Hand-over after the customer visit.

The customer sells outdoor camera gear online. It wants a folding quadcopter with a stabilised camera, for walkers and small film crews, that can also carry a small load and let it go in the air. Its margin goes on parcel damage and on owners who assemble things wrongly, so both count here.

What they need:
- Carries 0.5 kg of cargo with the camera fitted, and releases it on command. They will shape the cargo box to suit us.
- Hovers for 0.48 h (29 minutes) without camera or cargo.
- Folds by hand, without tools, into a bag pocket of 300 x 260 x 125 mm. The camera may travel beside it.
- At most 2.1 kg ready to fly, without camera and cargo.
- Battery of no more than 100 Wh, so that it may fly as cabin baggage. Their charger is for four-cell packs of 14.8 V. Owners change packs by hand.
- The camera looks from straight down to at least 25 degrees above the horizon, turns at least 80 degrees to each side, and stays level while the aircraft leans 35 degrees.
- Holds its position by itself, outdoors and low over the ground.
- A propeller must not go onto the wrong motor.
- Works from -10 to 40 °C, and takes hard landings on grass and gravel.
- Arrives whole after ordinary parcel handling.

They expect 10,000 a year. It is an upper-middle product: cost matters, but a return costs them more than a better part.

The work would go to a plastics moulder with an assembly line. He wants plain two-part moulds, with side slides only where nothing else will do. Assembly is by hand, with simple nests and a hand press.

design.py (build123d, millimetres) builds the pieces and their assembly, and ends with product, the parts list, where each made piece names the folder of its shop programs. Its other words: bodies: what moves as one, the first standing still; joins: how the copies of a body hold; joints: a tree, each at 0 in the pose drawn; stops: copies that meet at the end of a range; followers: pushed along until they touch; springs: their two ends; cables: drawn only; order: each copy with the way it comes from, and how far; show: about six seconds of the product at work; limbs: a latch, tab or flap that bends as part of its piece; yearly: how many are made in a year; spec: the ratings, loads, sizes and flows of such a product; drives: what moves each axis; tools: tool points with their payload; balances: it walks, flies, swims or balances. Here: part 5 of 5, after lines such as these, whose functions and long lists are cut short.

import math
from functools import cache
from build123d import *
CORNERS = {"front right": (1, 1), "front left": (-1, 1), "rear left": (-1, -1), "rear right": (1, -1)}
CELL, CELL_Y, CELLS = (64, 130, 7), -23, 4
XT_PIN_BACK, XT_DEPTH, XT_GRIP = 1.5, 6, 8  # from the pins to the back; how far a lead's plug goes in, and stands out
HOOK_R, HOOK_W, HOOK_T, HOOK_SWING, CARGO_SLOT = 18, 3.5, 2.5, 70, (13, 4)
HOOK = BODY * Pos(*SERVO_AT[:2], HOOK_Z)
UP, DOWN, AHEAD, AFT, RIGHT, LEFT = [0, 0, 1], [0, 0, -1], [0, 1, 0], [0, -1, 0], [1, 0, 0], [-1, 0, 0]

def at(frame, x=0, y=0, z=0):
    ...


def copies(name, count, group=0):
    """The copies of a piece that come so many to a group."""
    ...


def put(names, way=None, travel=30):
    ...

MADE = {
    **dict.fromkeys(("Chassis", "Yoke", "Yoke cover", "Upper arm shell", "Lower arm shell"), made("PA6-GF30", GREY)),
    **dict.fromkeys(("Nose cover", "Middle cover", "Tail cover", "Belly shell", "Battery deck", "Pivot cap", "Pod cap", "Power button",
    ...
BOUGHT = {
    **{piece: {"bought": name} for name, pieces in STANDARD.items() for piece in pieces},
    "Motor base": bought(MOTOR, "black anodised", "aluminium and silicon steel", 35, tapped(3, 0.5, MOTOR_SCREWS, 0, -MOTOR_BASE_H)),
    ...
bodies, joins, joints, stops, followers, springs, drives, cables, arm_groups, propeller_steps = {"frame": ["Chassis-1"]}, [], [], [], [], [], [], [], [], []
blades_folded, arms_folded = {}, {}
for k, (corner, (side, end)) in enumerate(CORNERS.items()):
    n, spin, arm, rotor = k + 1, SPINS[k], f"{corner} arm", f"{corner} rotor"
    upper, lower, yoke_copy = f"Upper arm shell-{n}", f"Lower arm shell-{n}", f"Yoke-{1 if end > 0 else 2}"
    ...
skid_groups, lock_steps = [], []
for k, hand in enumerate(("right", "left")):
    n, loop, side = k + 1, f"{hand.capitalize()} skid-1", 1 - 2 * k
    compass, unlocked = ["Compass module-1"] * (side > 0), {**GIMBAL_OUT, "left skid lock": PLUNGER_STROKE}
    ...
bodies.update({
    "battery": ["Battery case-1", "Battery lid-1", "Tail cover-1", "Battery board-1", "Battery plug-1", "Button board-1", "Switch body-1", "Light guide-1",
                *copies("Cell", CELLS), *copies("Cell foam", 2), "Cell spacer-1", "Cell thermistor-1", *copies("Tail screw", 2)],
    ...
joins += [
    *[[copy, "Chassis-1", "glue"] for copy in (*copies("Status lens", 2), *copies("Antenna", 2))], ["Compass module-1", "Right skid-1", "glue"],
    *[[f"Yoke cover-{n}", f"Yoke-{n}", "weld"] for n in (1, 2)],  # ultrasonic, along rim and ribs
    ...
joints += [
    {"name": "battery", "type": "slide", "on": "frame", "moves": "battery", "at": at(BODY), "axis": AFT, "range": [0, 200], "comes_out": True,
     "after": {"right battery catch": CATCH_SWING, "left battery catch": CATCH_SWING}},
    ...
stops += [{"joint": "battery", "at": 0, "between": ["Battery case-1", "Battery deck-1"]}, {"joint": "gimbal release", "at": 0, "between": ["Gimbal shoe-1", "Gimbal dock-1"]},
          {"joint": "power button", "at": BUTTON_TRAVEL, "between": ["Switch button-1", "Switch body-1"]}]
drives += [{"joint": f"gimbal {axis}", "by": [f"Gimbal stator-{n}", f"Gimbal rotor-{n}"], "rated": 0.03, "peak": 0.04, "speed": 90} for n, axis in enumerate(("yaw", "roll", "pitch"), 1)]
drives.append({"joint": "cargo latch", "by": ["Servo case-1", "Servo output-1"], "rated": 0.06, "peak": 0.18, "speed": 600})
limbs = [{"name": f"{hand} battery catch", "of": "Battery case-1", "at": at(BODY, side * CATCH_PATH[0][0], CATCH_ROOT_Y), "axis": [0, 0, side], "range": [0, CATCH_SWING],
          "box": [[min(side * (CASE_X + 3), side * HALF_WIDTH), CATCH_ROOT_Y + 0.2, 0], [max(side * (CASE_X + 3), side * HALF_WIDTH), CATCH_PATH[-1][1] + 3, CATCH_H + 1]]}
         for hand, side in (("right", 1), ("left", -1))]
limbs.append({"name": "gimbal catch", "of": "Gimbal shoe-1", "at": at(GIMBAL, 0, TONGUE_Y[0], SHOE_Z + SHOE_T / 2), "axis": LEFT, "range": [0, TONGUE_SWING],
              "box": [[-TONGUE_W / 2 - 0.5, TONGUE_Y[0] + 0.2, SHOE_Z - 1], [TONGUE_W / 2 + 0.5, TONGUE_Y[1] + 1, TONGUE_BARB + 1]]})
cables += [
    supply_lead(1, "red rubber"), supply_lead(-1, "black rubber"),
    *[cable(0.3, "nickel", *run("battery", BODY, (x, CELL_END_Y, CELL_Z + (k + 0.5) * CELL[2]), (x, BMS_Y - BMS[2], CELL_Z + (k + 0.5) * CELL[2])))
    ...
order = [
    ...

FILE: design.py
    {"group": "gimbal", "steps": [
        put("Gimbal base-1"), put(["Gimbal stator-1", "Gimbal rotor-1"], DOWN), put(copies("Yaw stator screw", 3), UP), put("Gimbal board-1", UP),
        put("@yaw arm", DOWN), put(copies("Rotor screw", 3), DOWN), put("Shaft bush-1", DOWN, 50),
        put(["Gimbal stator-2", "Gimbal rotor-2"], AHEAD), put(copies("Stator screw", 3), AFT), put("@roll arm", AHEAD), put(copies("Rotor screw", 3, 1), AHEAD), put("Shaft bush-2", AHEAD),
        put("@camera", AHEAD, 60), put(copies("Stator screw", 3, 1), RIGHT), put(["Lead bush-1", "Shaft bush-3"], AFT), put(["Lead bush-2", "Shaft bush-4"], RIGHT),
        put("Gimbal lid-1", UP), put(copies("Lid screw", 2), UP), put(copies("Gimbal damper", 4), UP), put("Gimbal shoe-1", UP), put("Gimbal plug-1", UP)]},
    {"group": "cell block", "steps": [  # on the open bench: each cell's tabs are soldered from above before the next cell is laid on it
        put("Battery board-1"), put("Battery plug-1", AHEAD), put("Cell spacer-1", AFT), *[put(cell_copy, AFT) for cell_copy in copies("Cell", CELLS)], put("Cell thermistor-1", UP)]},
    {"group": "battery", "steps": [
        put("Battery case-1"), put("@cell block", UP, 40), put(copies("Cell foam", 2), UP), put("Battery lid-1", UP),
        put("Button board-1", UP), put(["Switch body-1", "Switch button-1"], UP), put(["Power button-1", "Light guide-1"], UP), put("Tail cover-1", UP, 50), put(copies("Tail screw", 2), DOWN)]},
    put("Chassis-1"), put(["Servo case-1", "Servo output-1"], UP, 50), put(copies("Servo screw", 2), UP, 40), put("Latch hook-1", DOWN), put("Hook screw-1", DOWN),
    put(["Fan frame-1", "Fan rotor-1"], DOWN), put(copies("Fan screw", 2), DOWN), put("@rear yoke", DOWN, 60), put(copies("Yoke screw", 4), UP, 50),
    put(["@power board", "Heat sink-1", *copies("Antenna", 2)], UP, 40), put([*copies("Power board screw", 4), *copies("Heat sink screw", 2)], UP, 40),
    put("Thermal pad-1", UP), put("Radio module-1", UP), put(copies("Radio screw", 2), UP),
    put("@flight board", UP), put(copies("Flight board screw", 4), UP), put(copies("Status lens", 2), UP), put(copies("Light board", 2), UP),
    # All leads are plugged into the boards now, with the top held up; the dock's socket is passed out through the floor, and then the belly, on its leads
    {"put": ["Supply plug-1", *copies("Arm plug", 4)], "path": [[0, -XT_DEPTH - 1, 0], [0, 0, 40]]},
    put("@top", UP, 60), put(copies("Deck screw", 8), DOWN, 50), put("@belly", DOWN), put("Belly screw-1", DOWN), put("@dock", DOWN), put(copies("Dock screw", 4), DOWN),
    put(["@right skid", "@left skid"], DOWN), put(copies("Bracket screw", 8), DOWN), *lock_steps, *propeller_steps, put("@gimbal", AHEAD, 110), put("@battery", AFT, 210)]


def rotors(degrees):
    return {f"{corner} rotor": degrees for corner in CORNERS}


product = {
    "name": "Folding camera quadcopter",
    "yearly": 10000,
    "pieces": {**{name: {"folder": name.lower().replace(" ", "_").replace("-", "_"), **entry} for name, entry in MADE.items()}, **BOUGHT},
    "bodies": bodies, "joins": joins, "joints": joints, "stops": stops, "followers": followers, "springs": springs, "limbs": limbs, "drives": drives,
    "tools": [{"on": "Latch hook-1", "at": at(HOOK, -HOOK_R, 0, HOOK_T), "payload_kg": 0.5}],
    "balances": True,
    "cables": cables,
    "order": order,
    "show": [
        {"move": blades_folded, "seconds": 0.5},
        {"move": arms_folded, "seconds": 0.9},
        {"move": dict.fromkeys(arms_folded, 0), "seconds": 0.9},
        {"move": dict.fromkeys(blades_folded, 0), "seconds": 0.4},
        {"light": True, "seconds": 0.2},
        {"move": {**rotors(1080), "gimbal yaw": 50, "gimbal pitch": -30, "gimbal roll": 22}, "seconds": 1.2, "steady": True},
        {"move": {**rotors(2160), "gimbal yaw": -50, "gimbal pitch": -85, "gimbal roll": -22, "cargo latch": HOOK_SWING}, "seconds": 1.2, "steady": True},
        {"move": {**rotors(3240), "gimbal yaw": 0, "gimbal pitch": 0, "gimbal roll": 0, "cargo latch": 0}, "seconds": 1.2, "steady": True}],
    "spec": {"grams": 1890, "volts": 14.8, "watts": 205, "run_hours": 0.48,  # with battery and propellers; gimbal and cargo add mass and power, and shorten the flight
             "loads": [{"on": "Motor base-1", "newtons": 20, "way": UP}]},
}
